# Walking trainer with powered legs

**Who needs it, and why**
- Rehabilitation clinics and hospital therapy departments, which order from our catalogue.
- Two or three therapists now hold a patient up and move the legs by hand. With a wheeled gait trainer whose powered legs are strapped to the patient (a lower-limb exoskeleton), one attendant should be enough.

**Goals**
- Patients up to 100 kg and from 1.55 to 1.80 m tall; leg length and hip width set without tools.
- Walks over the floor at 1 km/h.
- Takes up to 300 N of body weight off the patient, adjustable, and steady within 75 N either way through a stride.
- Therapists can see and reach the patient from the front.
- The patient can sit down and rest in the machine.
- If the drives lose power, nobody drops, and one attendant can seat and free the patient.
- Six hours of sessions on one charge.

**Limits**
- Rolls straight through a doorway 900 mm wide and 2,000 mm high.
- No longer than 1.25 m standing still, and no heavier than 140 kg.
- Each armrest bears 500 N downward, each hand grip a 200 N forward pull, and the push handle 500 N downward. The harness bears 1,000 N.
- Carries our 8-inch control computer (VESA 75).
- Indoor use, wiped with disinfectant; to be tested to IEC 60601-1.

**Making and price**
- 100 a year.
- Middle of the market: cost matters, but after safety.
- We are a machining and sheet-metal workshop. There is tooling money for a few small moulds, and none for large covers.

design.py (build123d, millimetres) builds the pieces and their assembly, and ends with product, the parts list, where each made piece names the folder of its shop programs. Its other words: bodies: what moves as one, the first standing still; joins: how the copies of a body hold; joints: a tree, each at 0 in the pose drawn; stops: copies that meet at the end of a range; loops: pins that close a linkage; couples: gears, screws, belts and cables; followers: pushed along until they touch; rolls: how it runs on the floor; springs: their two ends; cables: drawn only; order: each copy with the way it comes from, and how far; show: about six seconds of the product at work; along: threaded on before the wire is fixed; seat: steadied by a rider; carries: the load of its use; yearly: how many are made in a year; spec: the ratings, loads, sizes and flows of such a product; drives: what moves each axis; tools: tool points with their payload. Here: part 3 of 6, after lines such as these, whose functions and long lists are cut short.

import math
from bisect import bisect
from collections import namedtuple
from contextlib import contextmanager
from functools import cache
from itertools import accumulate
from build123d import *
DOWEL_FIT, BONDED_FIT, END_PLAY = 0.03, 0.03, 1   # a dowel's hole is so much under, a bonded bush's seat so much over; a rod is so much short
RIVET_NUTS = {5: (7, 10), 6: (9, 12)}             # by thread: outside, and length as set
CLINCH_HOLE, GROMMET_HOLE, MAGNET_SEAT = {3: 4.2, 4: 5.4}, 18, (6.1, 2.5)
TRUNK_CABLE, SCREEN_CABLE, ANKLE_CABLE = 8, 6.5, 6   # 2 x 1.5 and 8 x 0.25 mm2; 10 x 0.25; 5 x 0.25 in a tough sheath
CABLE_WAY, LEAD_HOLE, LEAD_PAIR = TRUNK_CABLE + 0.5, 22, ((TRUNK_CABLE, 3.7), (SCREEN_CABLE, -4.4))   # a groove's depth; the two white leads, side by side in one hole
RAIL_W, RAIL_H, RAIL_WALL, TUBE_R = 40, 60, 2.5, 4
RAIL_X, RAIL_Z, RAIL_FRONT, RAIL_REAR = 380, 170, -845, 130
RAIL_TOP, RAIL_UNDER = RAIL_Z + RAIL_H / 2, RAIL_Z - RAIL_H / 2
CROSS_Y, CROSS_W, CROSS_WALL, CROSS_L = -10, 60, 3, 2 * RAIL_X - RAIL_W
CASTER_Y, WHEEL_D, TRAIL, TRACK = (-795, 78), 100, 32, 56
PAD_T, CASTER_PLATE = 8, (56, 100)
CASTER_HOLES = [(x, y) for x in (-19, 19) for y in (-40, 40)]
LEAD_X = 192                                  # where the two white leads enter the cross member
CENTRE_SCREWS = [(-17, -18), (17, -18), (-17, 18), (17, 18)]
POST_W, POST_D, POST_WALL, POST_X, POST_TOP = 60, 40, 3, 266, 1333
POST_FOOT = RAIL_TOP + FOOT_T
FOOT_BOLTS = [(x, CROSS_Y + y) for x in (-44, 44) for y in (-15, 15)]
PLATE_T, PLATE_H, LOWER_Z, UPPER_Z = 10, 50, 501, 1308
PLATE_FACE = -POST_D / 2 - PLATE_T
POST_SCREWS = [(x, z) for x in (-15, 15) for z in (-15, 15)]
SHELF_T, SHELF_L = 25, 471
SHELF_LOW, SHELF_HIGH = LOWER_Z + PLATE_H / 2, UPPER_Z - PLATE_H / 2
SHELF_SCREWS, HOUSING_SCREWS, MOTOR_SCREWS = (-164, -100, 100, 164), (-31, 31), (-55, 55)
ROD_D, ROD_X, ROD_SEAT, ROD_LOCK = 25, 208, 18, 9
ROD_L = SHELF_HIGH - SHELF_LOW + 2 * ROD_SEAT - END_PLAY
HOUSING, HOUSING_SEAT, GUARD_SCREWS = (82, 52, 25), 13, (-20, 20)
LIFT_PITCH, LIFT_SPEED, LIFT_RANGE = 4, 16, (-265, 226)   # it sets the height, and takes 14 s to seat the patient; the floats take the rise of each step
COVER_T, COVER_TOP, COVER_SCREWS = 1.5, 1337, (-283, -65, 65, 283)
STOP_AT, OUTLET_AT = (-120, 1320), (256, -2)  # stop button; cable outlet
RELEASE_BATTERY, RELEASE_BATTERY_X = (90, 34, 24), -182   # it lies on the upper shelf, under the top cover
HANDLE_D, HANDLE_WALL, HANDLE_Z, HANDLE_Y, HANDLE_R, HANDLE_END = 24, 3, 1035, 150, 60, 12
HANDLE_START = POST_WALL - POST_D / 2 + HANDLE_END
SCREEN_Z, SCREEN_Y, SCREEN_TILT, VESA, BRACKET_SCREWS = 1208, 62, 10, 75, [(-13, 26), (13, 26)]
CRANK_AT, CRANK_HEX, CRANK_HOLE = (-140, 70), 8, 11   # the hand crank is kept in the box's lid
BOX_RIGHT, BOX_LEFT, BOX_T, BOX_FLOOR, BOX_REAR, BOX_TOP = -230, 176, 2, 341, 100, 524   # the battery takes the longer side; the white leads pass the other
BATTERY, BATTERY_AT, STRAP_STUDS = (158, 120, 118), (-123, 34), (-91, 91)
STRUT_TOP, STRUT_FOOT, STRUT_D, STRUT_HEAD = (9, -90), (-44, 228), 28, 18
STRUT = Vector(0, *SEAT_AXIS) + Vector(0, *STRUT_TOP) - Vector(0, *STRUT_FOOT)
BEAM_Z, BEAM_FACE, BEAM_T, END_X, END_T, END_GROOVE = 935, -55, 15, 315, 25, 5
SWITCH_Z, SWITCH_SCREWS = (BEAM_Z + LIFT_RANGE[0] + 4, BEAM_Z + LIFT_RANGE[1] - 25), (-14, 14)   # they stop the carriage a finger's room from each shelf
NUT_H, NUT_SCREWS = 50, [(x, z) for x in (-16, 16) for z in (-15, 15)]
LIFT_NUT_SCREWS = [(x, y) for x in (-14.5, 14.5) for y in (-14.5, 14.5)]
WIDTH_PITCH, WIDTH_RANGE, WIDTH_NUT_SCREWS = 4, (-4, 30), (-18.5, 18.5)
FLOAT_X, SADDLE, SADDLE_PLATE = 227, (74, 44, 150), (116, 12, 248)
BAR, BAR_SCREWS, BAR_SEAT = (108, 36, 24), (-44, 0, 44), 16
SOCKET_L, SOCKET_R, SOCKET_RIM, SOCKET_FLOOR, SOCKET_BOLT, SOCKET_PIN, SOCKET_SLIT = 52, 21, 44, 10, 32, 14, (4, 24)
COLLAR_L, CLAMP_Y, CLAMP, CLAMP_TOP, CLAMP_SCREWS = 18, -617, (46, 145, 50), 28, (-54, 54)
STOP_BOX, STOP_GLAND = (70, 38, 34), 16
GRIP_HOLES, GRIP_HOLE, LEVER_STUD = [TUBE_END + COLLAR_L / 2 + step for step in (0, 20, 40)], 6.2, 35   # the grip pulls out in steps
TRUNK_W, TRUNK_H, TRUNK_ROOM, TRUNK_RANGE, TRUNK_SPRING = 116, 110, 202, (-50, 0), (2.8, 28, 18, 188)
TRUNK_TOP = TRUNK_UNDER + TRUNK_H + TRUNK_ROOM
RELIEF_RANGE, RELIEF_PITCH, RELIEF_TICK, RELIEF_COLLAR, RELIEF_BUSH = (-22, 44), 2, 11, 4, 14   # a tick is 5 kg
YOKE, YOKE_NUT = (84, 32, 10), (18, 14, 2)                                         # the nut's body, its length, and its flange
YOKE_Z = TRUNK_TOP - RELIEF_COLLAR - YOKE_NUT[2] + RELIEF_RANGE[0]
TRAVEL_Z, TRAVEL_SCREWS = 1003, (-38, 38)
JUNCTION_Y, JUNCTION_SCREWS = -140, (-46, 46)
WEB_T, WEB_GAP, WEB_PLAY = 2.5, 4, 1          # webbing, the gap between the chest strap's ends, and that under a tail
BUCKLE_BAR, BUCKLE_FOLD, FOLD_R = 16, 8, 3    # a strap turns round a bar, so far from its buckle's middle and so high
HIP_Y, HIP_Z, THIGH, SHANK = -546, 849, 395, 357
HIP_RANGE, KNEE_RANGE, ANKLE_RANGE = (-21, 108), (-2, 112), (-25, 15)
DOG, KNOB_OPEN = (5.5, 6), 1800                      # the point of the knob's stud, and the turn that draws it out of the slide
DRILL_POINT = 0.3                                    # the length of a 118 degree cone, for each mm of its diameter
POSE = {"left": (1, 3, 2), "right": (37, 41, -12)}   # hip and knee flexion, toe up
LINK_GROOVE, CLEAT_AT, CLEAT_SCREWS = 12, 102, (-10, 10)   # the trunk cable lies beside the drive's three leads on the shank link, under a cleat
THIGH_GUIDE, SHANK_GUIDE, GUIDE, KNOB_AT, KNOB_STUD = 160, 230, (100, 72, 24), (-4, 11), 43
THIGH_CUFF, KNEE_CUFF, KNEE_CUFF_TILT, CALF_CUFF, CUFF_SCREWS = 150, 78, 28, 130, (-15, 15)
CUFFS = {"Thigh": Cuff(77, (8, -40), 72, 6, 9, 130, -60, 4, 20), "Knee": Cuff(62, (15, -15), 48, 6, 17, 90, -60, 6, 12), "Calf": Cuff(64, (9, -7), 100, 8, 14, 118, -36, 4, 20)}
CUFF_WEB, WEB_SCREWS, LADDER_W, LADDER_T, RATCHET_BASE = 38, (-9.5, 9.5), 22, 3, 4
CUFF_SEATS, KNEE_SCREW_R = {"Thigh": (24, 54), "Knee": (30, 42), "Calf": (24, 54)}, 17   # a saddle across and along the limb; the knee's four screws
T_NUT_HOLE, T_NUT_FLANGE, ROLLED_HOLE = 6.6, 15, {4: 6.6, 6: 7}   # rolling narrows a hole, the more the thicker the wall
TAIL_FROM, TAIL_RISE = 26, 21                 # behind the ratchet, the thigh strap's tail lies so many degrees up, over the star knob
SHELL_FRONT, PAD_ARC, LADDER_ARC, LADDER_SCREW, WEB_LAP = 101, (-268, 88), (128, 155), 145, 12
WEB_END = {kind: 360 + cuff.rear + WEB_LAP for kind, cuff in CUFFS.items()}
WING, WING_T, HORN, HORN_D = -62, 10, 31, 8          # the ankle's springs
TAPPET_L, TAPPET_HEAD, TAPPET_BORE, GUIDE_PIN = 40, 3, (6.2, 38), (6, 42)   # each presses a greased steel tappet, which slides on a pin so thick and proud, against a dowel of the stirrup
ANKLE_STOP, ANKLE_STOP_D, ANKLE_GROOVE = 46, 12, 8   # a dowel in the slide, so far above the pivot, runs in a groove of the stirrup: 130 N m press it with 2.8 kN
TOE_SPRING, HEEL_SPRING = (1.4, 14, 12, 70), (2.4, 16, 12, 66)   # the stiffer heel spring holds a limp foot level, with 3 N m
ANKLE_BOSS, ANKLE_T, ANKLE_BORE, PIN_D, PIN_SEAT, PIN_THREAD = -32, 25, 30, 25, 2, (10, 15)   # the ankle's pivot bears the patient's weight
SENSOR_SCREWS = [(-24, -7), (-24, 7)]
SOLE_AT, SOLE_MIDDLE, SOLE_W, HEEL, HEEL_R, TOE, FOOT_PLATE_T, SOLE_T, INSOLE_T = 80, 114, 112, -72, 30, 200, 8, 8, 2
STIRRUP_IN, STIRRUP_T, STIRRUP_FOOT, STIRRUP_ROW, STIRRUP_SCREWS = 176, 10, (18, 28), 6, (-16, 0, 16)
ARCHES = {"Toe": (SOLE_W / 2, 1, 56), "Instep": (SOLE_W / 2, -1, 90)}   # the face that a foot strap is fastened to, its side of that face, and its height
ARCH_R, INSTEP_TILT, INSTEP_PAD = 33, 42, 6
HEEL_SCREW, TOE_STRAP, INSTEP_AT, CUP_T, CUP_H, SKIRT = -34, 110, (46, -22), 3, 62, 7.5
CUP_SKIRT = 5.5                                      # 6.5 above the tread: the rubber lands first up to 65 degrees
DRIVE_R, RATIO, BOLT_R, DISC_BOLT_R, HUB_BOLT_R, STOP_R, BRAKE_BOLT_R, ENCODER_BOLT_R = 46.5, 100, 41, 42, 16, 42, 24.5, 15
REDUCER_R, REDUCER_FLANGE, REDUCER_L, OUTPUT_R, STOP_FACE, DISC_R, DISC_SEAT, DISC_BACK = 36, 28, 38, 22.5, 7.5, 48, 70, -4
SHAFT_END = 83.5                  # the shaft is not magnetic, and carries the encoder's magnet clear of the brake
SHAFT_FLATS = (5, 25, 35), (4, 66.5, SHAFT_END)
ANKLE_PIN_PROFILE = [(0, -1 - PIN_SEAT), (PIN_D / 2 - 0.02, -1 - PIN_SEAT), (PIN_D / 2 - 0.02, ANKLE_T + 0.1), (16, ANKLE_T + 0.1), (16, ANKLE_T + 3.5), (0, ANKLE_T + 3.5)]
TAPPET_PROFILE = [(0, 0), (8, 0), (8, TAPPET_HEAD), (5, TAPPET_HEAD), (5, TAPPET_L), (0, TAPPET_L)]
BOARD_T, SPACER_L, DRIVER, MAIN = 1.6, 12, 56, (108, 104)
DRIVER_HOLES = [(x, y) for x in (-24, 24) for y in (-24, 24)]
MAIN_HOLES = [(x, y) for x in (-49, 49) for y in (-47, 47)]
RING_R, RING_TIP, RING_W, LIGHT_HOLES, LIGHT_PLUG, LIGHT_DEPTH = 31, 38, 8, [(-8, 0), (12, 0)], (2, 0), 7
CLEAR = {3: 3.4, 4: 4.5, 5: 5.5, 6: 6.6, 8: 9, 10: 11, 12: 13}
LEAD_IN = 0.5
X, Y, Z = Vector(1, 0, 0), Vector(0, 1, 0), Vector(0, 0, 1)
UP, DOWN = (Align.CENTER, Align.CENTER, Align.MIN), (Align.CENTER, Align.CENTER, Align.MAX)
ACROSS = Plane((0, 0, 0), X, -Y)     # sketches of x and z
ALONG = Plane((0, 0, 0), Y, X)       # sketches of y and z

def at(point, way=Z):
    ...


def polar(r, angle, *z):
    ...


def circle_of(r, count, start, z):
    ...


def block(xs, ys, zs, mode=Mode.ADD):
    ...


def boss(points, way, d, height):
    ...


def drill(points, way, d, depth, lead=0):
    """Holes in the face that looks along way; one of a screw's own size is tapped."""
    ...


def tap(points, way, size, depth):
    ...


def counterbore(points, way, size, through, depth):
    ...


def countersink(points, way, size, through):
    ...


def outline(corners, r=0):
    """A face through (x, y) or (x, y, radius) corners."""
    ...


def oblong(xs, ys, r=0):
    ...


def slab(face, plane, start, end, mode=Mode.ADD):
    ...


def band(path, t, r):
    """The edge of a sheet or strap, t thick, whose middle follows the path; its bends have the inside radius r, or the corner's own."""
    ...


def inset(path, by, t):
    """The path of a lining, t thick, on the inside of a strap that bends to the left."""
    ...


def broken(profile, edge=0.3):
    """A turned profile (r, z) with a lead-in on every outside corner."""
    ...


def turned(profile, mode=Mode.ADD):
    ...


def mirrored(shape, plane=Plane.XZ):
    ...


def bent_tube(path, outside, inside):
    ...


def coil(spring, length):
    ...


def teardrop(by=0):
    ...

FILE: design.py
def make_ankle_pin():
    with BuildPart() as p:
        turned(broken(ANKLE_PIN_PROFILE))
        tap([(0, 0, ANKLE_PIN_PROFILE[0][1])], -Z, *PIN_THREAD)
        drill([(0, 0, ANKLE_PIN_PROFILE[-1][1])], Z, *MAGNET_SEAT)
    return p.part


def make_spring_tappet():
    with BuildPart() as p:
        turned(broken(TAPPET_PROFILE))
        drill([(0, 0, TAPPET_L)], Z, *TAPPET_BORE)
    return p.part


def spring_length(toe_up):
    """The front spring's length; the rear one's is that of the opposite angle."""
    return round(-WING - HORN_D / 2 - TAPPET_HEAD - HORN * math.sin(math.radians(toe_up)), 2)


def make_left_toe_spring():
    return coil(TOE_SPRING, spring_length(POSE["left"][2]))


def make_left_heel_spring():
    return coil(HEEL_SPRING, spring_length(-POSE["left"][2]))


def make_right_toe_spring():
    return coil(TOE_SPRING, spring_length(POSE["right"][2]))


def make_right_heel_spring():
    return coil(HEEL_SPRING, spring_length(-POSE["right"][2]))


# ---------------------------------------------------------------- foot
@cache
def make_right_stirrup():
    """The ends of the groove in its head are the ankle's stops."""
    (high, wide), (down, up), rim = STIRRUP_FOOT, ANKLE_RANGE, ANKLE_STOP + ANKLE_STOP_D
    half = [(-10, HORN + 9, 8), (11, HORN + 9, 8), (30, 24, 12), (SOLE_AT, 24, 0)]
    play = math.degrees(0.2 / ANKLE_STOP)
    with BuildPart() as p:
        slab(outline([(-rim, 23, 14), *half, *[(x, -y, r) for x, y, r in half[::-1]], (-rim, -31, 20)]), Plane.XY, 0, wide)
        block((-rim, SOLE_AT - high), (-2 * HORN, 2 * HORN), (STIRRUP_T, wide), Mode.SUBTRACT)
        with BuildSketch(Plane.XY.offset(STIRRUP_T)):
            SlotArc(CenterArc((0, 0), ANKLE_STOP, 180 - up + play, up - down - 2 * play, mode=Mode.PRIVATE), ANKLE_STOP_D + 0.4)
        extrude(amount=-ANKLE_GROOVE, mode=Mode.SUBTRACT)
        drill([(0, 0, STIRRUP_T)], Z, PIN_D, PIN_SEAT, LEAD_IN)
        countersink([(0, 0, 0)], -Z, PIN_THREAD[0], STIRRUP_T)
        drill([(0, s * HORN, STIRRUP_T) for s in (1, -1)], Z, HORN_D - DOWEL_FIT, STIRRUP_T)
        tap([(SOLE_AT, y, STIRRUP_ROW) for y in STIRRUP_SCREWS], X, 6, 14)
    return p.part


def make_left_stirrup():
    return mirrored(make_right_stirrup())


def sole_outline(ear, by=0):
    """X forward, Y outward from the foot's middle."""
    w, toe, heel = SOLE_W / 2 - by, SOLE_W / 2 - by - 1, HEEL_R - by
    out = STIRRUP_IN + STIRRUP_FOOT[1] - SOLE_MIDDLE
    tab = [(26, w, 8), (26, out, 3), (-26, out, 3), (-26, w, 1)] if ear else []
    return outline([(HEEL + by, -w, heel), (TOE - by, -w, toe), (TOE - by, w, toe), *tab, (HEEL + by, w, heel)])


EAR_Y = STIRRUP_IN + STIRRUP_ROW - SOLE_MIDDLE


def make_foot_plate():
    with BuildPart() as p:
        slab(sole_outline(True), Plane.XY, -FOOT_PLATE_T / 2, FOOT_PLATE_T / 2)
        tap([(HEEL, 0, 0)], -X, 4, 11)
        drill([(x, EAR_Y, FOOT_PLATE_T / 2) for x in STIRRUP_SCREWS], Z, CLEAR[6], FOOT_PLATE_T)
        for s in (1, -1):
            tap([(x, s * SOLE_W / 2, 0) for x in (HEEL_SCREW, TOE_STRAP)], s * Y, 4, 11)
    return p.part


def make_sole():
    with BuildPart() as p:
        slab(sole_outline(False), Plane.XY, -SOLE_T / 2, SOLE_T / 2)
    return p.part


def make_insole():
    with BuildPart() as p:
        slab(sole_outline(False, 1), Plane.XY, -INSOLE_T / 2, INSOLE_T / 2)
    return p.part


def make_heel_cup():
    w, back = SOLE_W / 2 + CUP_T / 2, HEEL - CUP_T / 2
    with BuildPart() as p:
        slab(band([(-8, w), (back, w), (back, -w), (-8, -w)], CUP_T, HEEL_R - 2), Plane.XY, -CUP_SKIRT, CUP_H)
        slab(outline([(-27.5, -10), (0, -10), (0, 34), (-27.5, 8)]), ACROSS, -SOLE_W, SOLE_W, Mode.SUBTRACT)
        drill([(HEEL - CUP_T, 0, 0)], -X, CLEAR[4], CUP_T)
        for s in (1, -1):
            drill([(HEEL_SCREW, s * (w + CUP_T / 2), 0)], s * Y, CLEAR[4], CUP_T)
            drill([(INSTEP_AT[1], s * (w + CUP_T / 2), INSTEP_AT[0])], s * Y, 4.1, CUP_T)
    return p.part


def arch_path(kind):
    face, side, height = ARCHES[kind]
    half = face + side * WEB_T / 2
    return [(half, -SKIRT), (half, height, ARCH_R), (-half, height, ARCH_R), (-half, -SKIRT)]


def arch(kind):
    """The webbing half of a strap over the shoe; it carries the ratchet."""
    low, top = arch_path(kind)[:2]
    with BuildPart() as p:
        slab(band([low, top, (-16, top[1])], WEB_T, ARCH_R), ALONG, -12.5, 12.5)
        drill([(0, low[0] + WEB_T / 2, 0)], Y, 4.1, WEB_T)
        drill([(0, 0, top[1] + WEB_T / 2)], Z, T_NUT_HOLE, WEB_T)
    return p.part


def make_toe_strap():
    return arch("Toe")


def make_instep_strap():
    return arch("Instep")

def make_instep_pad():
    path = [(y, max(z, ARCHES["Instep"][2] - 45), *r) for y, z, *r in arch_path("Instep")]
    with BuildPart() as p:
        slab(band(inset(path, (WEB_T + INSTEP_PAD) / 2, INSTEP_PAD), INSTEP_PAD, 0), ALONG, -22, 22)
    return p.part


# ---------------------------------------------------------------- cuffs: Z along the limb, X toward the link, Y forward
def cuff_screws(kind):
    """Their thread, and their places across and along the limb. A diagonal of the knee's four lies along the link, so that one plate takes either slant."""
    along, across = polar(KNEE_SCREW_R, KNEE_CUFF_TILT)
    return (5, [(a * across, b * along) for a in (1, -1) for b in (1, -1)]) if kind == "Knee" else (6, [(0, z) for z in CUFF_SCREWS])


def on_cuff(kind, out, angle, half=None):
    """A point so far outside the shell's inner face; half: an angle in the half round that it belongs to."""
    cuff = CUFFS[kind]
    return Vector(*polar(cuff.r + out, angle)) + Y * cuff.centres[(half or angle) % 360 > 180]


def cuff_band(kind, inside, outside, start, end):
    cuts = [start, *range(start // 180 * 180 + 180, end, 180), end]
    with BuildSketch(mode=Mode.PRIVATE) as face:
        with BuildLine():
            for out, angle in ((inside, start), (outside, end)):
                arcs = [ThreePointArc(*[on_cuff(kind, out, c, (a + b) / 2) for c in (a, (a + b) / 2, b)]) for a, b in zip(cuts, cuts[1:])]
                for a, b in zip(arcs, arcs[1:]):
                    Line(a @ 1, b @ 0)
                Line(on_cuff(kind, inside, angle), on_cuff(kind, outside, angle))
        make_face()
    return face.sketch_local.face()


def cuff_holes(kind, angle, heights=(0,), d=T_NUT_HOLE):
    drill([on_cuff(kind, 12, angle) + Z * z for z in heights], Vector(*polar(1, angle)), d, 13)


def cuff_shell(kind):
    cuff, (size, holes) = CUFFS[kind], cuff_screws(kind)
    with BuildPart() as p:
        slab(cuff_band(kind, 0, cuff.wall, cuff.rear, SHELL_FRONT), Plane.XY, -cuff.height / 2, cuff.height / 2)
        fillet([e for e in p.edges().filter_by(GeomType.LINE) if abs(e.length - cuff.wall) < 0.01], cuff.corner)
        countersink([(cuff.r, *hole) for hole in holes], -X, size, cuff.wall)
        cuff_holes(kind, 90, d=ROLLED_HOLE[cuff.wall])  # for the ratchet
        cuff_holes(kind, WEB_END[kind], WEB_SCREWS, ROLLED_HOLE[cuff.wall])
    return p.part


def cuff_saddle(kind):
    cuff, (size, holes), (w, l) = CUFFS[kind], cuff_screws(kind), CUFF_SEATS[kind]
    face = cuff.r + cuff.wall
    with BuildPart() as p:
        slab(oblong((-w / 2, w / 2), (-l / 2, l / 2), 1), ALONG, face, face + cuff.stand)
        drill([(face + cuff.stand, *hole) for hole in holes], X, CLEAR[size], cuff.stand)
    return p.part


def cuff_pad(kind):
    """Its long flap folds back, and is tucked under the shell's front end."""
    cuff = CUFFS[kind]
    with BuildPart() as p:
        slab(cuff_band(kind, -cuff.pad, 0, *PAD_ARC), Plane.XY, -cuff.height / 2 - 3, cuff.height / 2 + 3)
    return p.part


def cuff_strap(kind):
    wall = CUFFS[kind].wall
    with BuildPart() as p:
        slab(cuff_band(kind, wall, wall + WEB_T, LADDER_SCREW - WEB_LAP, WEB_END[kind] + WEB_LAP), Plane.XY, -CUFF_WEB / 2, CUFF_WEB / 2)
        cuff_holes(kind, LADDER_SCREW)
        cuff_holes(kind, WEB_END[kind], WEB_SCREWS)
    return p.part


def make_thigh_cuff():
    return cuff_shell("Thigh")


def make_thigh_saddle():
    return cuff_saddle("Thigh")


def make_thigh_pad():
    return cuff_pad("Thigh")


def make_thigh_strap():
    return cuff_strap("Thigh")


def make_knee_cuff():
    return cuff_shell("Knee")


def make_knee_saddle():
    return cuff_saddle("Knee")


def make_knee_pad():
    return cuff_pad("Knee")


def make_knee_strap():
    return cuff_strap("Knee")


def make_calf_cuff():
    return cuff_shell("Calf")


def make_calf_saddle():
    return cuff_saddle("Calf")


def make_calf_pad():
    return cuff_pad("Calf")


def make_calf_strap():
    return cuff_strap("Calf")


# ---------------------------------------------------------------- boards
def bare_board(face, holes):
    with BuildPart() as p:
        slab(face, Plane.XY, 0, BOARD_T)
        drill([(x, y, BOARD_T) for x, y in holes], Z, 3.2, BOARD_T)
    return p.part


def make_driver_board():
    return bare_board(oblong((-DRIVER / 2, DRIVER / 2), (-DRIVER / 2, DRIVER / 2), 4), DRIVER_HOLES)


def make_main_board():
    return bare_board(oblong((-MAIN[0] / 2, MAIN[0] / 2), (-MAIN[1] / 2, MAIN[1] / 2), 4), MAIN_HOLES)


def make_light_board():
    return bare_board(teardrop(), LIGHT_HOLES)


# ---------------------------------------------------------------- bought parts
def make_screw(standard, d, length):
    """The origin lies under the head; on a countersunk or set screw, in its top face."""
    r, tip = d / 2, min(0.12 * d, 0.6)
    cap = {3: 5.5, 4: 7, 5: 8.5, 6: 10, 8: 13, 10: 16, 12: 18}[d] / 2
    head = {"ISO4762": [(r, 0), (cap, 0), (cap, 0.9 * d), (0.9 * cap, d), (0, d)],
            "ISO7380": [(r, 0), (w := (0.95 if d < 6 else 0.875) * d, 0), (w, 0.1 * d), (0.85 * w, 0.33 * d), (0.5 * w, 0.55 * d), (0, 0.55 * d)],
            "ISO10642": [(r, -0.62 * d), (1.12 * d, 0), (0, 0)],
            "ISO4017": [(r, 0), (0, 0)], "ISO4026": [(r, 0), (0, 0)]}[standard]
    with BuildPart() as p:
        turned([(0, -length), (r - tip, -length), (r, tip - length), *head])
        with BuildSketch(Plane.XY.offset(head[-1][1])):
            RegularPolygon(cap if standard == "ISO4017" else {"ISO4762": 0.41, "ISO4026": 0.25}.get(standard, 0.32) * d, 6, major_radius=False)
        if standard == "ISO4017":
            extrude(amount=0.66 * d)
        else:
            extrude(amount=-{"ISO4762": 0.55}.get(standard, 0.38) * d, mode=Mode.SUBTRACT)
    return p.part


def ring(inside, outside, start, end):
    with BuildPart() as p:
        turned([(inside / 2, start), (outside / 2, start), (outside / 2, end), (inside / 2, end)])
    return p.part


def revolved(profile):
    with BuildPart() as p:
        turned(profile)
    return p.part


def nut(d, across, height, dome=False, collar=0):
    with BuildPart() as p:
        with BuildSketch():
            RegularPolygon(across / 2, 6, major_radius=False)
        extrude(amount=height)
        if dome:
            turned([(0, height), (0.47 * across, height), (0.47 * across, 2 * d, 0.45 * across), (0, 2 * d)])
        if collar:
            turned([(0, height), (0.47 * across, height), (0.4 * across, height + collar), (0, height + collar)])
        drill([(0, 0, 0)], -Z, d, 1.2 * d if dome else height + collar)
    return p.part


def rivet_nut(d):
    outside, length = RIVET_NUTS[d]
    return revolved([(d / 2, -length), (outside / 2, -length), (outside / 2, 0), (d / 2 + 0.2, 0), (d / 2 + 0.2, -3), (d / 2, -3)])


def clinch_nut(d, outside, height):
    return revolved([(d / 2, -0.9), (CLINCH_HOLE[d] / 2, -0.9), (CLINCH_HOLE[d] / 2, 0), (outside / 2, 0), (outside / 2, height), (d / 2, height)])


def rivet(grip):
    return revolved([(0, -grip - 2.4), (2, -grip - 1.9), (3.5, -grip), (2, -grip), (2, 0), (3.5, 0), (2, 1.9), (0, 2.4)])


def barb(hole, wall):
    """The side of a bush that is pushed through a wall, and catches behind it."""
    r = hole / 2
    return [(r - 0.5, -wall - 2), (r + 0.8, -wall), (r, -wall), (r, 0)]


def grommet(hole, bore, wall, flange):
    return revolved([(bore / 2, -wall - 2), *barb(hole, wall), (hole / 2 + 2.5, 0), (hole / 2 + 2.5, flange, 1), (bore / 2, flange)])


def make_lead_grip():
    with BuildPart() as p:
        turned([(0, -BOX_T - 2), *barb(LEAD_HOLE, BOX_T), (LEAD_HOLE / 2 + 2.5, 0), (LEAD_HOLE / 2 + 2.5, 6, 1), (0, 6)])
        for d, x in LEAD_PAIR:
            drill([(x, 0, 6)], Z, d - 0.2, 10)
    return p.part


def make_cable_elbow():
    with BuildPart() as p:
        turned([(0, -COVER_T - 2), *barb(GROMMET_HOLE, COVER_T), (10.5, 0), (10.5, 16, 6), (0, 16)])
        drill([(0, 0, -COVER_T - 2)], -Z, 11, 13)
        drill([(0, -11, 8)], -Y, TRUNK_CABLE - 0.2, 12)
    return p.part


BEARINGS = {"6803": (17, 19.9, 26, 5), "6202": (15, 21.4, 35, 11), "6001": (12, 17.1, 28, 8)}


def inner_ring(kind):
    bore, land, _, width = BEARINGS[kind]
    return revolved(broken([(bore / 2, 0), (land / 2, 0), (land / 2, width), (bore / 2, width)], 0.2))


def outer_ring(kind):
    bore, land, outside, width = BEARINGS[kind]
    seal, edge = land / 2 + 0.15, (outside + bore - land) / 2
    return revolved([(seal, 0.3), (edge, 0.3), (edge, 0), (outside / 2, 0, 0.3), (outside / 2, width, 0.3), (edge, width), (edge, width - 0.3), (seal, width - 0.3)])


def make_caster_plate():
    w, l = CASTER_PLATE
    with BuildPart() as p:
        slab(oblong((-w / 2, w / 2), (-l / 2, l / 2), 6), Plane.XY, -3, 0)
        turned([(0, -40), (6, -40), (6, -12), (21, -12), (23, -8), (23, -3), (0, -3)])
        drill([(x, y, 0) for x, y in CASTER_HOLES], Z, CLEAR[6], 3)
    return p.part


def make_caster_body():
    top, r = RAIL_UNDER - PAD_T - 12.1, WHEEL_D / 2
    with BuildPart() as p:
        turned([(0, 22), (17, 22), (24, 44), (26, top - 4), (24, top), (0, top)])
        boss([(-17, TRAIL, r)], X, 84, 34)
        for s in (1, -1):
            drill([(s * 40, TRAIL, r)], s * X, WHEEL_D + 3, 23)
        drill([(-17, TRAIL, r)], -X, 10.1, 34)
        drill([(0, 0, top)], Z, 12.1, 29)
    return p.part


def make_caster_hub():
    half = [(5, -10), (41, -10), (41, 10), (37, 11), (35, 9.5), (27, 10.3), (27, 9.3), (26, 9.3), (26, 11), (14, 11.7), (0, 12)]
    return revolved([(r, -z - TRACK / 2) for r, z in half[::-1]] + [(r, z + TRACK / 2) for r, z in half])


def make_caster_tyre():
    return revolved([(41, -10), (WHEEL_D / 2, -10, 5), (WHEEL_D / 2, 10, 5), (41, 10)])


def make_lock_pedal():
    with BuildPart() as p:
        slab(outline([(26, 96), (44, 94), (48, 104), (38, 116), (26, 116)], 3), ALONG, 1, 12)
    return p.part


def make_release_pedal():
    with BuildPart() as p:
        slab(outline([(26, 96), (60, 86), (82, 72), (94, 62), (98, 72), (74, 97), (52, 112), (26, 114)], 3), ALONG, -12, -1)
    return p.part


def flat_shaft(profile, across, start, end):
    with BuildPart() as p:
        turned(profile)
        block((across, 7), (-7, 7), (start, end), Mode.SUBTRACT)
    return p.part


def flat_hub(profile, across, start, end):
    with BuildPart() as p:
        turned(profile)
        block((across, 7), (-4.5, 4.5), (start, end))
    return p.part


def make_lift_screw():
    """It stands on the lower bearing; its flat slides in the motor's hollow shaft. Its top takes the hand crank, which lowers the patient without power."""
    low, high = HOUSING[2] - 2, SHELF_HIGH - SHELF_LOW - HOUSING[2] + 2 - END_PLAY
    top = COVER_TOP - SHELF_LOW - 6
    with BuildPart() as p:
        add(flat_shaft([(0, -95), (5.98, -95), (5.98, 8), (7.505, 8), (7.505, low), (10, low), (10, high), (7.505, high), (7.505, high + 13), (7, high + 13), (7, top), (0, top)], 4.98, -95, -30))
        with BuildSketch(Plane.XY.offset(top)):
            RegularPolygon(CRANK_HEX / 2 + 0.05, 6, major_radius=False)
        extrude(amount=-12, mode=Mode.SUBTRACT)
    return p.part


def make_lift_nut():
    with BuildPart() as p:
        turned([(10.1, -24), (15, -24), (15, -10), (25, -10), (25, 0), (16, 0), (16, 45), (10.1, 45)])
        drill([(x, y, 0) for x, y in LIFT_NUT_SCREWS], Z, CLEAR[5], 10)
    return p.part


def make_lift_motor():
    with BuildPart() as p:
        block((-65, 65), (-19, 19), (-10, 0))
        boss([(0, 0, -10)], -Z, 38, 18)
        slab(oblong((-36, 36), (-26, 48), 10), Plane.XY, -76, -28)
        boss([(30, 24, -52)], X, 47, 110)
        drill([(0, 0, 0)], Z, 16, 76)
        drill([(0, 0, -11.9)], Z, 22.2, 62.2)
        drill([(x, 0, 0) for x in MOTOR_SCREWS], Z, 6, 10)
    return p.part


def make_lift_motor_output():
    return flat_hub([(6, -74), (11, -74), (11, -12), (6, -12)], 5, -74, -12)


def make_width_screw():
    """Two pinned rings stop the nuts at the narrowest."""
    ring_at, right = FLOAT_X - SADDLE[0] / 2 - 8 + WIDTH_RANGE[0], END_PLAY / 2 - END_X
    rings = [point for z in (-ring_at, ring_at - 10) for point in ((8, z), (12, z), (12, z + 10), (8, z + 10))]
    return flat_shaft([(0, -END_X - 10), (6.005, -END_X - 10), (6.005, right), (8, right), *rings, (8, END_X), (6.005, END_X), (6.005, END_X + 10), (5.99, END_X + 10),
                       (5.99, END_X + 60), (0, END_X + 60)], 5, END_X + 30, END_X + 60)


def make_width_nut():
    with BuildPart() as p:
        slab(oblong((-24, 24), (-15, 15), 8), Plane.XY, -8, 0)
        Cylinder(13, 36, align=UP)
        drill([(0, 0, 36)], Z, 16.2, 44)
        drill([(x, 0, 0) for x in WIDTH_NUT_SCREWS], Z, CLEAR[5], 8)
    return p.part


def make_handwheel():
    with BuildPart() as p:
        turned([(0, 0), (14, 0), (14, 34), (0, 34)])
        turned([(35, 23, 5), (49, 23, 6), (49, 37, 4), (35, 37, 4)])
        with Locations(*[Rot(0, 0, 115 + 120 * k) * Pos(24, 0, 30) for k in range(3)]):
            Box(30, 12, 4)
        with Locations(polar(42, 115, 37)):
            Cone(2.8, 8.5, 6, align=UP)
        boss([polar(42, 115, 43)], Z, 17, 40)
        drill([(0, 0, 34)], Z, 12.02, 34)
        drill([(14, 0, 12)], X, 5, 10)
    return p.part


def make_relief_screw():
    """The origin lies in the upper bar's underside. The springs press its collar on the bush there; collar and pinned ring stop the nut."""
    end = YOKE_Z - TRUNK_TOP - YOKE_NUT[1] - RELIEF_RANGE[1]
    return flat_shaft([(0, end - 5), (8, end - 5), (8, end), (6, end), (6, -RELIEF_COLLAR), (8.5, -RELIEF_COLLAR), (8.5, -1), (5.99, -1), (5.99, BAR[2] + 19), (0, BAR[2] + 19)], 5, BAR[2] + 2, BAR[2] + 19)


def make_relief_nut():
    d, length, flange = YOKE_NUT
    return revolved([(6.1, -length), (d / 2 + 0.02, -length), (d / 2 + 0.02, 0), (11, 0), (11, flange), (6.1, flange)])


def make_relief_knob():
    with BuildPart() as p:
        turned([(0, 0), (14, 0), (14, 13), (25, 13, 2), (25, 26, 3), (0, 26)])
        drill(circle_of(29, 7, 0, 26), Z, 14, 13)
        drill([(0, 0, 0)], -Z, 12.02, 20)
        drill([(14, 0, 7)], X, 5, 10)
    return p.part


def make_star_knob():
    """The origin lies in the slide's edge. The stud's cone seats in the floor of an index hole, and takes up the slide's play both ways."""
    with BuildPart() as p:
        turned([(0, DRILL_POINT - DOG[1]), (0.5, DRILL_POINT - DOG[1]), (DOG[0] / 2, DRILL_POINT * DOG[0] - DOG[1]), (DOG[0] / 2, 1), (3.4, 1), (4, 1.6), (4, KNOB_STUD),
                (9, KNOB_STUD), (10, 50), (18, 50, 2), (18, 63, 3), (0, 63)])
        drill(circle_of(21.5, 7, 0, 63), Z, 11, 13)
        drill([(0, 0, 63)], Z, 6, 2)
    return p.part


def make_clamp_lever():
    with BuildPart() as p:
        turned([(0, 0), (2, 0), (3, 1), (3, LEVER_STUD), (6, LEVER_STUD), (6, LEVER_STUD + 10, 1), (0, LEVER_STUD + 10)])
        slab(oblong((-4, 26), (-4, 4), 3), Plane.XY, LEVER_STUD + 4, LEVER_STUD + 9)
    return p.part


def make_plunger_body():
    return revolved([(4.05, -7), (6, -7), (6, 0), (8, 0), (8, 14), (4.05, 14)])


def make_plunger_pin():
    return revolved([(0, -15), (3.4, -15), (4, -14.4), (4, 14), (11, 14), (12, 28, 4), (0, 28)])


def make_strut_rod():
    """From its pin upward, with the release head and its lever."""
    half = STRUT_HEAD / 2
    with BuildPart() as p:
        slab(outline([(-half, -half, 8.9), (half, -half, 8.9), (half, 34, 1), (-half, 34, 1)]), ALONG, -half, half)
        slab(oblong((0, 75), (26, 31), 2), ALONG, -6, 6)
        boss([(0, 0, 34)], Z, 10, 145)
        drill([(half, 0, 0)], X, 10.1, STRUT_HEAD)
    return p.part


def make_strut_body():
    half = STRUT_D / 2
    with BuildPart() as p:
        boss([(0, 0, 42)], Z, STRUT_D, STRUT.length - 54)
        slab(outline([(-10, STRUT.length - 14, 0), (10, STRUT.length - 14, 0), (10, STRUT.length + 10), (-10, STRUT.length + 10)], 9.9), ALONG, -half - 0.3, half + 0.3)
        drill([(0, 0, 42)], -Z, 10.05, 142)
        drill([(half + 1, 0, STRUT.length)], X, 10.1, STRUT_D + 2)
    return p.part


def make_hand_crank():
    with BuildPart() as p:
        with BuildSketch():
            RegularPolygon(CRANK_HEX / 2, 6, major_radius=False)
        extrude(amount=46)
        slab(oblong((-8, 88), (-8, 8), 7), Plane.XY, 46, 51)
        boss([(80, 0, 51)], Z, 14, 50)
    return p.part


def make_reducer():
    top = REDUCER_L
    with BuildPart() as p:
        turned([(OUTPUT_R + 0.1, 2.5), (32.3, 2.5), (REDUCER_R, 6.2), (REDUCER_R, REDUCER_FLANGE), (DRIVE_R, REDUCER_FLANGE), (DRIVE_R, top), (36.3, top), (36.3, top - 1.15), (34.2, top - 1.15), (34.2, top),
                (33, top), (33, top - 2), (25.7, top - 2), (25.7, 12.5), (OUTPUT_R + 0.1, 12.5)])
        drill(circle_of(BOLT_R, 8, 22.5, top), Z, CLEAR[5], top - REDUCER_FLANGE)
    return p.part


def make_flexspline():
    with BuildPart() as p:
        turned([(0, 0), (OUTPUT_R, 0), (OUTPUT_R, 13), (25.5, 13), (25.5, 35), (24.7, 35), (24.7, 15), (0, 15)])
        drill(circle_of(HUB_BOLT_R, 8, 0, 0), -Z, 6, 11.5)
    return p.part


def make_wave_generator():
    return flat_hub([(6, 25), (24.5, 25), (24.5, 35), (6, 35)], SHAFT_FLATS[0][0], 25, 35)


def make_strain_gauge():
    with BuildPart() as p:
        Box(7, 5, 0.5, align=UP)
    return p.part


def make_brake():
    with BuildPart() as p:
        turned([(13, 68), (28, 68), (28, 81), (6, 81), (6, 79), (13, 79)])
        counterbore(circle_of(BRAKE_BOLT_R, 3, 60, 81), Z, 3, 13, 5)
        drill(circle_of(ENCODER_BOLT_R, 2, 90, 81), Z, 3, 6)
    return p.part


def make_brake_disc():
    return flat_hub([(5, 68.5), (12.8, 68.5), (12.8, 78.5), (5, 78.5)], SHAFT_FLATS[1][0], 68.5, 78.5)


def make_encoder():
    with BuildPart() as p:
        turned([(6, 81), (20, 81), (20, 84), (9, 84), (9, SHAFT_END + 2.5), (0, SHAFT_END + 2.5), (0, SHAFT_END + 0.8), (6, SHAFT_END + 0.8)])
        countersink(circle_of(ENCODER_BOLT_R, 2, 90, 84), Z, 3, 3)
    return p.part


def make_cable_cleat():
    with BuildPart() as p:
        slab(oblong((-3.5, 3.5), (CLEAT_SCREWS[0] - 3.5, CLEAT_SCREWS[1] + 3.5), 3), Plane.XY, 0, 2)
        block((-1.5, 1.5), (0.5 - LINK_GROOVE / 2, LINK_GROOVE / 2 - 0.5), (-0.8, 0))
        drill([(0, y, 2) for y in CLEAT_SCREWS], Z, CLEAR[3], 2)
    return p.part


def make_o_ring():
    with BuildPart() as p:
        Torus(35.25, 0.75)
    return p.part


def make_ankle_bush():
    inside, outside = PIN_D / 2 + 0.02, ANKLE_BORE / 2 + 0.02
    return revolved([(inside, -0.9), (17.5, -0.9), (17.5, 0), (outside, 0), (outside, ANKLE_T), (inside, ANKLE_T)])


def make_ankle_sensor():
    with BuildPart() as p:
        slab(outline([(-29, 0), (-19, 0), (-19, 4.5), (8, 4.5), (8, 9), (-29, 9)]), ACROSS, -11, 11)
        drill([(x, y, 9) for x, y in SENSOR_SCREWS], Z, CLEAR[3], 9)
    return p.part


def make_limit_switch():
    with BuildPart() as p:
        block((-6, 0), (-6, 6), (-19, 19))
        drill([(0, 0, z) for z in SWITCH_SCREWS], X, CLEAR[3], 6)
    return p.part


def make_battery():
    with BuildPart() as p:
        Box(*BATTERY, align=UP)
        fillet(p.edges(), 4)
    return p.part


def make_release_battery():
    with BuildPart() as p:
        Box(*RELEASE_BATTERY, align=UP)
        fillet(p.edges(), 2)
    return p.part


def make_panel_computer():
    with BuildPart() as p:
        slab(oblong((-66, 66), (-103, 103), 12), ACROSS, -24, -3)
        fillet(p.faces().sort_by(Axis.Y)[0].edges(), 5)
        slab(oblong((-54, 54), (-62, 62), 8), ACROSS, -3, 0)
        chamfer(p.faces().sort_by(Axis.Y)[0].edges(), 2)
        block((-56.5, 56.5), (23, 24), (-89.5, 89.5), Mode.SUBTRACT)
        drill([(x * VESA / 2, 0, z * VESA / 2) for x in (1, -1) for z in (1, -1)], -Y, 4, 9)
    return p.part


def make_touch_screen():
    with BuildPart() as p:
        block((-55, 55), (23, 24), (-88, 88))
    return p.part


def make_main_switch():
    with BuildPart() as p:
        block((-9.5, 9.5), (-6.35, 6.35), (-11, 0))
        block((-3.9, 3.9), (-2.4, 2.4), (-17.1, -11))
        block((-10.5, 10.5), (-7.5, 7.5), (0, 2))
        slab(outline([(-8.3, 2), (8.3, 2), (8.3, 5.1), (-8.3, 3)]), ACROSS, -5, 5)
    return p.part


def make_release_switch():
    """The button lies 4 below the rim of its guard."""
    return revolved([(0, -22), (8, -22), (8, 0), (11, 0), (11, 8, 1), (8, 8), (8, 2), (6.5, 2), (6.5, 4, 0.5), (0, 4)])


def make_stop_box():
    l, w, h = STOP_BOX
    with BuildPart() as p:
        slab(oblong((-l / 2, l / 2), (-w / 2, w / 2), 5), Plane.XY, 0, h)
        slab(oblong((CLAMP_SCREWS[0] - 9, CLAMP_SCREWS[1] + 9), (-10, 10), 5), Plane.XY, 0, 3)
        drill([(x, 0, 3) for x in CLAMP_SCREWS], Z, CLEAR[6], 3)
        drill([(0, 0, h)], Z, 16, h - 3)
        drill([(l / 2, 0, STOP_GLAND)], X, 5, l / 2)
    return p.part


def make_t_nut():
    """A screwdriver in the flange's slot holds it."""
    with BuildPart() as p:
        turned([(2.5, -2), (T_NUT_FLANGE / 2, -2), (T_NUT_FLANGE / 2, 0), (3.25, 0), (3.25, 2.4), (2.5, 2.4)])
        block((-T_NUT_FLANGE, T_NUT_FLANGE), (-0.6, 0.6), (-2, -1), Mode.SUBTRACT)
    return p.part


def make_socket_clamp():
    """A ring with its hinge on top, and a wing screw underneath."""
    wide = SOCKET_L - SOCKET_RIM
    with BuildPart() as p:
        Cylinder(26, wide, align=UP)
        slab(oblong((-38, 33), (-6, 6), 4), Plane.XY, 0, wide)
        boss([(-32, -12, wide / 2)], Y, 6, 30)
        slab(outline([(-35, 14), (-29, 14), (-21, 27), (-43, 27)], 1.5), Plane.XY, wide / 2 - 1.5, wide / 2 + 1.5)
        drill([(0, 0, wide)], Z, 46, wide)
    return p.part


def make_travel_sensor():
    with BuildPart() as p:
        slab(oblong((-15, 6), (TRAVEL_SCREWS[0] - 6, TRAVEL_SCREWS[1] + 6), 3), ALONG, 0, 10)
        drill([(10, 0, z) for z in TRAVEL_SCREWS], X, CLEAR[3], 10)
    return p.part


def make_junction_box():
    with BuildPart() as p:
        slab(oblong((-38, 38), (-24, 24), 5), ALONG, 0, 30)
        slab(oblong((-53, 53), (-8, 8), 5), ALONG, 0, 3)
        drill([(3, y, 0) for y in JUNCTION_SCREWS], X, CLEAR[4], 3)
    return p.part


def make_ratchet_buckle():
    """X runs along the strap, Z away from it."""
    w, throat = LADDER_W / 2 + 0.5, RATCHET_BASE + LADDER_T
    with BuildPart() as p:
        slab(oblong((-19, 19), (-w - 3, w + 3), 3), Plane.XY, 0, RATCHET_BASE)
        for s in (1, -1):
            slab(outline([(-16, 2), (16, 2), (13, 13.5), (-7, 13.5)], 2), ACROSS, s * w, s * (w + 3))
        slab(outline([(-12, throat), (8, throat), (24, 12.5), (24, 15.5), (4, 12.5), (-12, 11.5)]), ACROSS, -w, w)
        drill([(0, 0, 16)], Z, 12, 16 - RATCHET_BASE)
        countersink([(0, 0, RATCHET_BASE)], Z, 5, RATCHET_BASE)
    return p.part


def ladder_strap(kind, rise=0):
    """As it lies on its cuff: from its screw through the ratchet."""
    wall, start = CUFFS[kind].wall, LADDER_ARC[0]
    under = wall + WEB_T
    leaves, top = on_cuff(kind, under + LADDER_T / 2, start), on_cuff(kind, wall + RATCHET_BASE + LADDER_T / 2, 90).Y
    corner = leaves.X + (top - leaves.Y) / math.tan(math.radians(start - 90))
    bend, tip = TAIL_FROM + 9, CUFFS[kind].tail
    with BuildPart() as p:
        slab(cuff_band(kind, under, under + LADDER_T, *LADDER_ARC), Plane.XY, -LADDER_W / 2, LADDER_W / 2)
        slab(band([(leaves.X, leaves.Y), (corner, top), (TAIL_FROM if rise else tip, top)], LADDER_T, 5), Plane.XY, -LADDER_W / 2, LADDER_W / 2)
        if rise:
            slab(band([(TAIL_FROM, 0), (bend, 0), (tip, (tip - bend) * math.tan(math.radians(rise)))], LADDER_W, 20), ACROSS, -top - LADDER_T / 2, -top + LADDER_T / 2)
        cuff_holes(kind, LADDER_SCREW, d=CLEAR[5])
    return p.part


def foot_ladder(kind):
    """As it lies over the shoe."""
    face, side, height = ARCHES[kind]
    half, top = face + side * LADDER_T / 2, height + WEB_T / 2 + RATCHET_BASE + LADDER_T / 2
    with BuildPart() as p:
        slab(band([(-half, -SKIRT), (-half, top), (55, top)], LADDER_T, ARCH_R), ALONG, -LADDER_W / 2, LADDER_W / 2)
        drill([(0, -half - LADDER_T / 2, 0)], -Y, 4.1, LADDER_T)
    return p.part


def buckle(width, t):
    """Each bar nips its strap against the body."""
    end, slot = BUCKLE_BAR + 2 * FOLD_R, width / 2 + 0.5
    with BuildPart() as p:
        slab(oblong((-end - 1, end + 1), (-slot - 4.5, slot + 4.5), 4), Plane.XY, 0, 9)
        chamfer(p.faces().sort_by(Axis.Z)[-1].edges(), 2)
        for s in (1, -1):
            drill([(0, s * (slot + 11.5), 9)], Z, 22, 9)
            block((s * (BUCKLE_BAR - t + 0.2), s * (end + 1)), (-slot, slot), (0, 9), Mode.SUBTRACT)
            slab(oblong((s * BUCKLE_BAR, s * end), (0.8, BUCKLE_FOLD - 1.5), 2.3), ACROSS, -slot, slot)
    return p.part


def make_strap_slider():
    with BuildPart() as p:
        slab(oblong((-17, 17), (-16, 16), 4), ACROSS, 0, 3)
        for s in (1, -1):
            slab(oblong((s * 2.5, s * 12), (-13, 13), 1), ACROSS, 0, 3, Mode.SUBTRACT)
    return p.part


def sleeve(path, outside, inside):
    with BuildPart() as p:
        bent_tube(path, outside, inside)
    return p.part


# ---------------------------------------------------------------- where each copy goes, in the order of assembly
places, bodies, joins, order, fasteners = {}, {"frame": []}, [], [], {}
joints, stops, loops, couples, followers, springs, drives, tools, cables = [], [], [], [], [], [], [], [], []
benches = [order]
HERE, SIDES = Location(), {"left": 1, "right": -1}
SCREWS = {"Cap": "ISO4762", "Button": "ISO7380", "Countersunk": "ISO10642", "Hexagon": "ISO4017", "Set": "ISO4026"}


def legs(left, right):
    """The joints' values for each leg's hip and knee flexion and toe up."""
    return {f"{side} {name}": angle - drawn for side, angles in zip(SIDES, (left, right)) for name, angle, drawn in zip(("hip", "knee", "ankle"), angles, POSE[side])}


SITTING = legs((81, 83, 2), (81, 83, 2))
# A stride in eighths, from the middle of the stance: hip, knee, toe up, and the rise of the pelvis on its floats
STRIDE, GAIT_LIFT, GAIT = 880, 2, [(0, 6, 6, -1), (-9, 5, 13, -11), (-16, 11, 14, 3), (-3, 46, -2, 16), (21, 60, 8, -1), (27, 28, 6, -11), (18, 4, 0, 3), (10, 12, 2, 16)]


def walking(k):
    (*left, rise), (*right, _) = GAIT[k - 8], GAIT[k - 4]
    floats = {"left float": rise, "right float": rise, "trunk float": rise - GAIT_LIFT + TRUNK_RANGE[0] / 2}
    return {"move": {**legs(left, right), **floats, "lift": GAIT_LIFT, "roll": k * STRIDE / 8}, "seconds": 0.35, "steady": True}


def lowering(start, hip, arm):
    """From one hip angle to the next at the lift's own speed. The feet stand still under upright shanks, and the frame rolls back."""
    (high, _), (low, ahead) = polar(THIGH, start), polar(THIGH, hip)
    move = {**legs((hip, hip, 0), (hip, hip, 0)), "lift": round(low - THIGH, 1), "roll": round(STRIDE - ahead), "seat arm": arm, "seat latch": 0}
    return {"move": move, "seconds": math.ceil(20 * (high - low) / LIFT_SPEED) / 20, "steady": True}


def spot(frame, *point):
    return [round(v, 3) for v in (frame * Pos(*point)).position]


def toward(frame, way):
    return [round(v, 6) for v in (frame * Pos(way)).position - frame.position]


def fit(piece, body, *where):
    row = places.setdefault(piece, [])
    names = [f"{piece}-{len(row) + k + 1}" for k in range(len(where))]
    row.extend(where)
    bodies.setdefault(body, []).extend(names)
    return names


def step(names, way, travel, frame=HERE):
    """travel: a distance along way, or that and a second move."""
    if isinstance(travel, tuple):
        benches[-1].append({"put": names, "path": [toward(frame, way * travel[0]), toward(frame, travel[1])]})
    else:
        benches[-1].append({"put": names, "from": toward(frame, way), "travel": travel})


def put(piece, body, where, way, travel, frame=HERE, join=None):
    """Fits one copy, or a list of them, that comes from way; join: (copy, kind)."""
    names = fit(piece, body, *[frame * w for w in (where if isinstance(where, list) else [where])])
    step(names, way, travel, frame)
    joins.extend([name, *join] for name in names if join)
    return names if isinstance(where, list) else names[0]


def screws(kind, d, length, body, points, way, frame=HERE, travel=None):
    """Screws in metal go in with medium thread locker."""
    piece = f"{kind} screw M{d}x{length}"
    fasteners[piece] = (SCREWS[kind], d, length)
    return put(piece, body, [at(p, way) for p in points], way, travel or length + 2, frame)


def rivet_nuts(d, tube, points, way, frame=HERE):
    put(f"Rivet nut M{d}", "frame", [at(p, way) for p in points], way, 14, frame, (tube, "crimp"))


def clinch_nuts(d, sheet, points, way):
    put(f"Clinch nut M{d}", "frame", [at(p, way) for p in points], way, 4, join=(sheet, "press"))


def laid(piece, body, *where, how="wound"):
    """Straps and pads are laid round what is there."""
    names = fit(piece, body, *where)
    benches[-1].append({"put": names, "in_place": how})
    return names


def bearing(kind, inner, outer, where, way, frame, seat, shaft):
    rings = fit(f"Inner ring {kind}", inner, frame * where) + fit(f"Outer ring {kind}", outer, frame * where)
    step(rings, way, 25, frame)
    joins.append([rings[0], shaft, "press"])
    if seat:
        joins.append([rings[1], seat, "glue"])  # retaining compound
    return rings


def board(piece, body, holes, frame, tray=None):
    """On spacers, or on standoffs that are clinched into the tray."""
    travel = 190 if tray else 25
    if tray:
        put("Standoff", body, [Pos(x, y, -BOX_T) for x, y in holes], -Z, 16, frame, (tray, "press"))
    else:
        put("Board spacer", body, [Pos(x, y) for x, y in holes], Z, travel, frame)
    put(piece, body, Pos(0, 0, SPACER_L), Z, travel, frame)
    screws("Button", 3, 6 if tray else 20, body, [(x, y, SPACER_L + BOARD_T) for x, y in holes], Z, frame, travel)


@contextmanager
def aside(name, way, travel, frame=HERE):
    """What is built on the bench, and then goes in as one."""
    benches.append([])
    yield
    steps = benches.pop()
    benches[-1].append({"group": name, "steps": steps})
    step(["@" + name], way, travel, frame)


def joint(name, kind, on, moves, point, axis, **more):
    joints.append({"name": name, "type": kind, "on": on, "moves": moves, "at": list(point), "axis": list(axis), **more})


def cable(d, finish, *runs):
    """Each run: a body, a frame and points in it."""
    points = [(body, Vector(*spot(frame, *p))) for body, frame, *row in runs for p in row]
    ways = [(b[1] - a[1]).normalized() for a, b in zip(points, points[1:])]
    cables.append({"d": d, "finish": finish, "through": [[body, list(p), [round(v, 3) for v in (a + b).normalized()]] for (body, p), a, b in zip(points, ways[:1] + ways, ways + ways[-1:])]})

def fit_base():
    cross = put("Cross member", "frame", Pos(0, CROSS_Y, RAIL_Z), Z, 70)
    studs = [(s * POST_X + x, y) for s in (1, -1) for x, y in FOOT_BOLTS]
    put("Stud boss", "frame", [Pos(x, y, RAIL_UNDER) for x, y in studs], -Z, RAIL_H, join=(cross, "weld"))
    rails = {s: put("Base rail", "frame", Pos(s * RAIL_X, RAIL_REAR, RAIL_Z), s * X, 50, join=(cross, "weld")) for s in (1, -1)}
    for s, rail in rails.items():
        put("Caster pad", "frame", [Pos(s * RAIL_X, y, RAIL_UNDER - PAD_T) for y in CASTER_Y], -Z, 20, join=(rail, "weld"))
        put(f"{'Left' if s > 0 else 'Right'} corner cover", "frame", Pos(s * RAIL_X, CROSS_Y, RAIL_Z), Z, 80, join=(rail, "glue"))
    put("Stud M8x35", "frame", [Pos(x, y, POST_FOOT + 8) for x, y in studs], Z, 20)
    put("Lead grommet", "frame", Pos(LEAD_X, CROSS_Y, RAIL_TOP), Z, 8, join=(cross, "snap"))
    for side, s in SIDES.items():
        with aside(f"{side} post", Z, 30):
            foot = put("Post foot", "frame", Pos(s * POST_X, 0, RAIL_TOP), Z, 20)
            tube = put(f"{side.title()} post", "frame", Pos(s * POST_X, 0, POST_FOOT), Z, 20, join=(foot, "weld"))
            rivet_nuts(6, tube, [(s * POST_X + x, -POST_D / 2, level + z) for level in (LOWER_Z, UPPER_Z) for x, z in POST_SCREWS], -Y)
            if s > 0:
                rivet_nuts(6, tube, [(POST_X + x, POST_D / 2, SCREEN_Z + z) for x, z in BRACKET_SCREWS], Y)
                for point, way in (((POST_X, POST_D / 2, SCREEN_Z), Y), ((POST_X - POST_W / 2, 0, STOP_AT[1]), -X)):
                    put("Grommet", "frame", at(point, way), way, 8, join=(tube, "snap"))
    put("Dome nut M8", "frame", [Pos(x, y, POST_FOOT) for x, y in studs], Z, 12)
    rivet_nuts(5, cross, [(x, CROSS_Y + y, RAIL_TOP) for x, y in CENTRE_SCREWS], Z)
    put("Centre plate", "frame", Pos(0, CROSS_Y, RAIL_TOP), Z, 20)
    screws("Cap", 5, 20, "frame", [(x, CROSS_Y + y, POST_FOOT) for x, y in CENTRE_SCREWS], Z)
    for side, s in SIDES.items():
        put("Rail cap", "frame", Pos(s * RAIL_X, RAIL_FRONT, RAIL_Z), -Y, 25, join=(rails[s], "glue"))
        for end, y in zip(("front", "rear"), CASTER_Y):
            name, floor = f"{side} {end}", Pos(s * RAIL_X, y, 0)
            wheels = [floor * at((k * TRACK / 2, TRAIL, WHEEL_D / 2), k * X) for k in (1, -1)]
            parts = fit("Caster plate", "frame", floor * Pos(0, 0, RAIL_UNDER - PAD_T)) + fit("Caster body", f"{name} caster", floor)
            tyres = fit("Caster tyre", f"{name} wheel", *wheels)
            parts += fit("Caster hub", f"{name} wheel", floor * at((0, TRAIL, WHEEL_D / 2), X)) + tyres
            if end == "front":
                parts += fit("Lock pedal", f"{name} caster", floor) + fit("Release pedal", f"{name} caster", floor)
            step(parts, -Z, 20)
            for k in (1, -1):
                screws("Hexagon", 6, 10, "frame", [(a, b, RAIL_UNDER - PAD_T - 3) for a, b in CASTER_HOLES if a * k > 0], -Z, floor, (12, X * k * 40))
            joint(f"{name} swivel", "hinge", "frame", f"{name} caster", spot(floor, 0, 0, 120), Z, holds_by="load")
            joint(f"{name} wheel", "hinge", f"{name} caster", f"{name} wheel", spot(floor, 0, TRAIL, WHEEL_D / 2), X)
            rolling.append([f"{name} wheel", *tyres])


def fit_handle():
    with aside("push handle", Y, 45):
        handle = put("Push handle", "frame", Pos(0, 0, HANDLE_Z), Y, 10)
        put("Handle end", "frame", [at((s * POST_X, HANDLE_START - HANDLE_END, HANDLE_Z), Y) for s in (1, -1)], -Y, 10, join=(handle, "weld"))
        benches[-1].append({"put": fit("Handle sleeve", "frame", Pos(0, 0, HANDLE_Z)), "along": handle})
        joins.append(["Handle sleeve-1", handle, "glue"])
    screws("Countersunk", 5, 12, "frame", [(s * POST_X, -POST_D / 2, HANDLE_Z) for s in (1, -1)], -Y)


def fit_cross_plate(piece, level):
    plate = put(piece, "frame", Pos(0, PLATE_FACE, level), -Y, 20)
    put("Dowel 6x12", "frame", [at((s * POST_X, PLATE_FACE + 0.5, level), Y) for s in (1, -1)], -Y, 15, join=(plate, "press"))
    screws("Countersunk", 6, 20, "frame", [(s * POST_X + x, PLATE_FACE, level + z) for s in (1, -1) for x, z in POST_SCREWS], -Y)


def fit_lift():
    low, high = Pos(0, 0, SHELF_LOW), Pos(0, 0, SHELF_HIGH) * Rot(0, 180, 0)
    seat = Pos(0, 0, HOUSING[2] - HOUSING_SEAT)
    fit_cross_plate("Lower cross plate", LOWER_Z)
    put("Shelf", "frame", low, Y, 45)
    screws("Countersunk", 6, 25, "frame", [(x, PLATE_FACE, SHELF_LOW - SHELF_T / 2) for x in SHELF_SCREWS], -Y)
    under = Pos(0, 0, SHELF_LOW - SHELF_T)
    motor = fit("Lift motor", "frame", under) + fit("Lift motor output", "lift screw", under)
    step(motor, -Z, 40)
    screws("Cap", 6, 25, "frame", [(x, 0, -7) for x in MOTOR_SCREWS], Z, low)
    housing = put("Screw housing", "frame", low, Z, 10)
    screws("Cap", 6, 30, "frame", [(x, 0, HOUSING[2] - 7) for x in HOUSING_SCREWS], Z, low)
    bearing("6202", "lift screw", "frame", seat, Z, low, housing, "Lift screw-1")
    put("Lift rod", "frame", [Pos(s * ROD_X, 0, SHELF_LOW - ROD_SEAT) for s in (1, -1)], Z, 25)
    put("Buffer", "frame", [Pos(s * ROD_X, 0, SHELF_LOW) for s in (1, -1)], Z, ROD_L, join=("Shelf-1", "glue"))
    nut = Pos(0, 0, BEAM_Z - NUT_H / 2)
    step(fit("Lift screw", "lift screw", low) + fit("Lift nut", "carriage", nut), Z, 130)
    with aside("carriage", Z, 540):
        fit_carriage()
    for x, y in LIFT_NUT_SCREWS:
        screws("Cap", 5, 20, "carriage", [(x, y, -10)], -Z, nut, (200, Y * 60))
    with aside("top shelf", Z, 90):
        put("Shelf", "frame", high, Z, 30)
        housing = put("Screw housing", "frame", HERE, Z, 10, high)
        screws("Cap", 6, 30, "frame", [(x, 0, HOUSING[2] - 7) for x in HOUSING_SCREWS], Z, high)
        bearing("6202", "lift screw", "frame", seat, Z, high, housing, "Lift screw-1")
    fit_cross_plate("Upper cross plate", UPPER_Z)
    screws("Countersunk", 6, 25, "frame", [(x, PLATE_FACE, SHELF_HIGH + SHELF_T / 2) for x in SHELF_SCREWS], -Y)
    screws("Set", 6, 16, "frame", [(s * ROD_X, -ROD_D / 2 - 16, z) for s in (1, -1) for z in (SHELF_LOW - ROD_LOCK, SHELF_HIGH + ROD_LOCK)], -Y)
    switch_screws = [level + z for level in SWITCH_Z for z in SWITCH_SCREWS]
    with aside("screw guard", Y, 50):
        clinch_nuts(3, put("Screw guard", "frame", low, Y, 10), [(-29, 0, z) for z in switch_screws], X)
    screws("Button", 4, 10, "frame", [(x, HOUSING[1] / 2 + BOX_T, z) for x in GUARD_SCREWS for z in (SHELF_LOW + HOUSING[2] / 2, SHELF_HIGH - HOUSING[2] / 2)], Y)
    put("Limit switch", "frame", [Pos(-31, 0, z) for z in SWITCH_Z], -X, 10)
    screws("Button", 3, 10, "frame", [(-37, 0, z) for z in switch_screws], -X)
    # The controller lowers the carriage only as it bends the legs to sit
    joint("lift", "slide", "frame", "carriage", (0, 0, BEAM_Z), Z, range=list(LIFT_RANGE), after=SITTING)
    stops.extend({"joint": "lift", "at": end, "between": pair} for end, pair in zip(LIFT_RANGE, (["Ball bush 25-2", "Buffer-1"], ["Guide block-1", "Shelf-2"])))
    joint("lift screw", "hinge", "frame", "lift screw", (0, 0, SHELF_LOW), Z)
    couples.append({"follows": "lift screw", "drive": "lift", "ratio": -360 / LIFT_PITCH, "between": ["Lift screw-1", "Lift nut-1"], "unit": True})
    drives.append({"joint": "lift", "by": motor, "rated": 2000, "peak": 3000, "speed": LIFT_SPEED, "brake": False})  # the screw locks itself
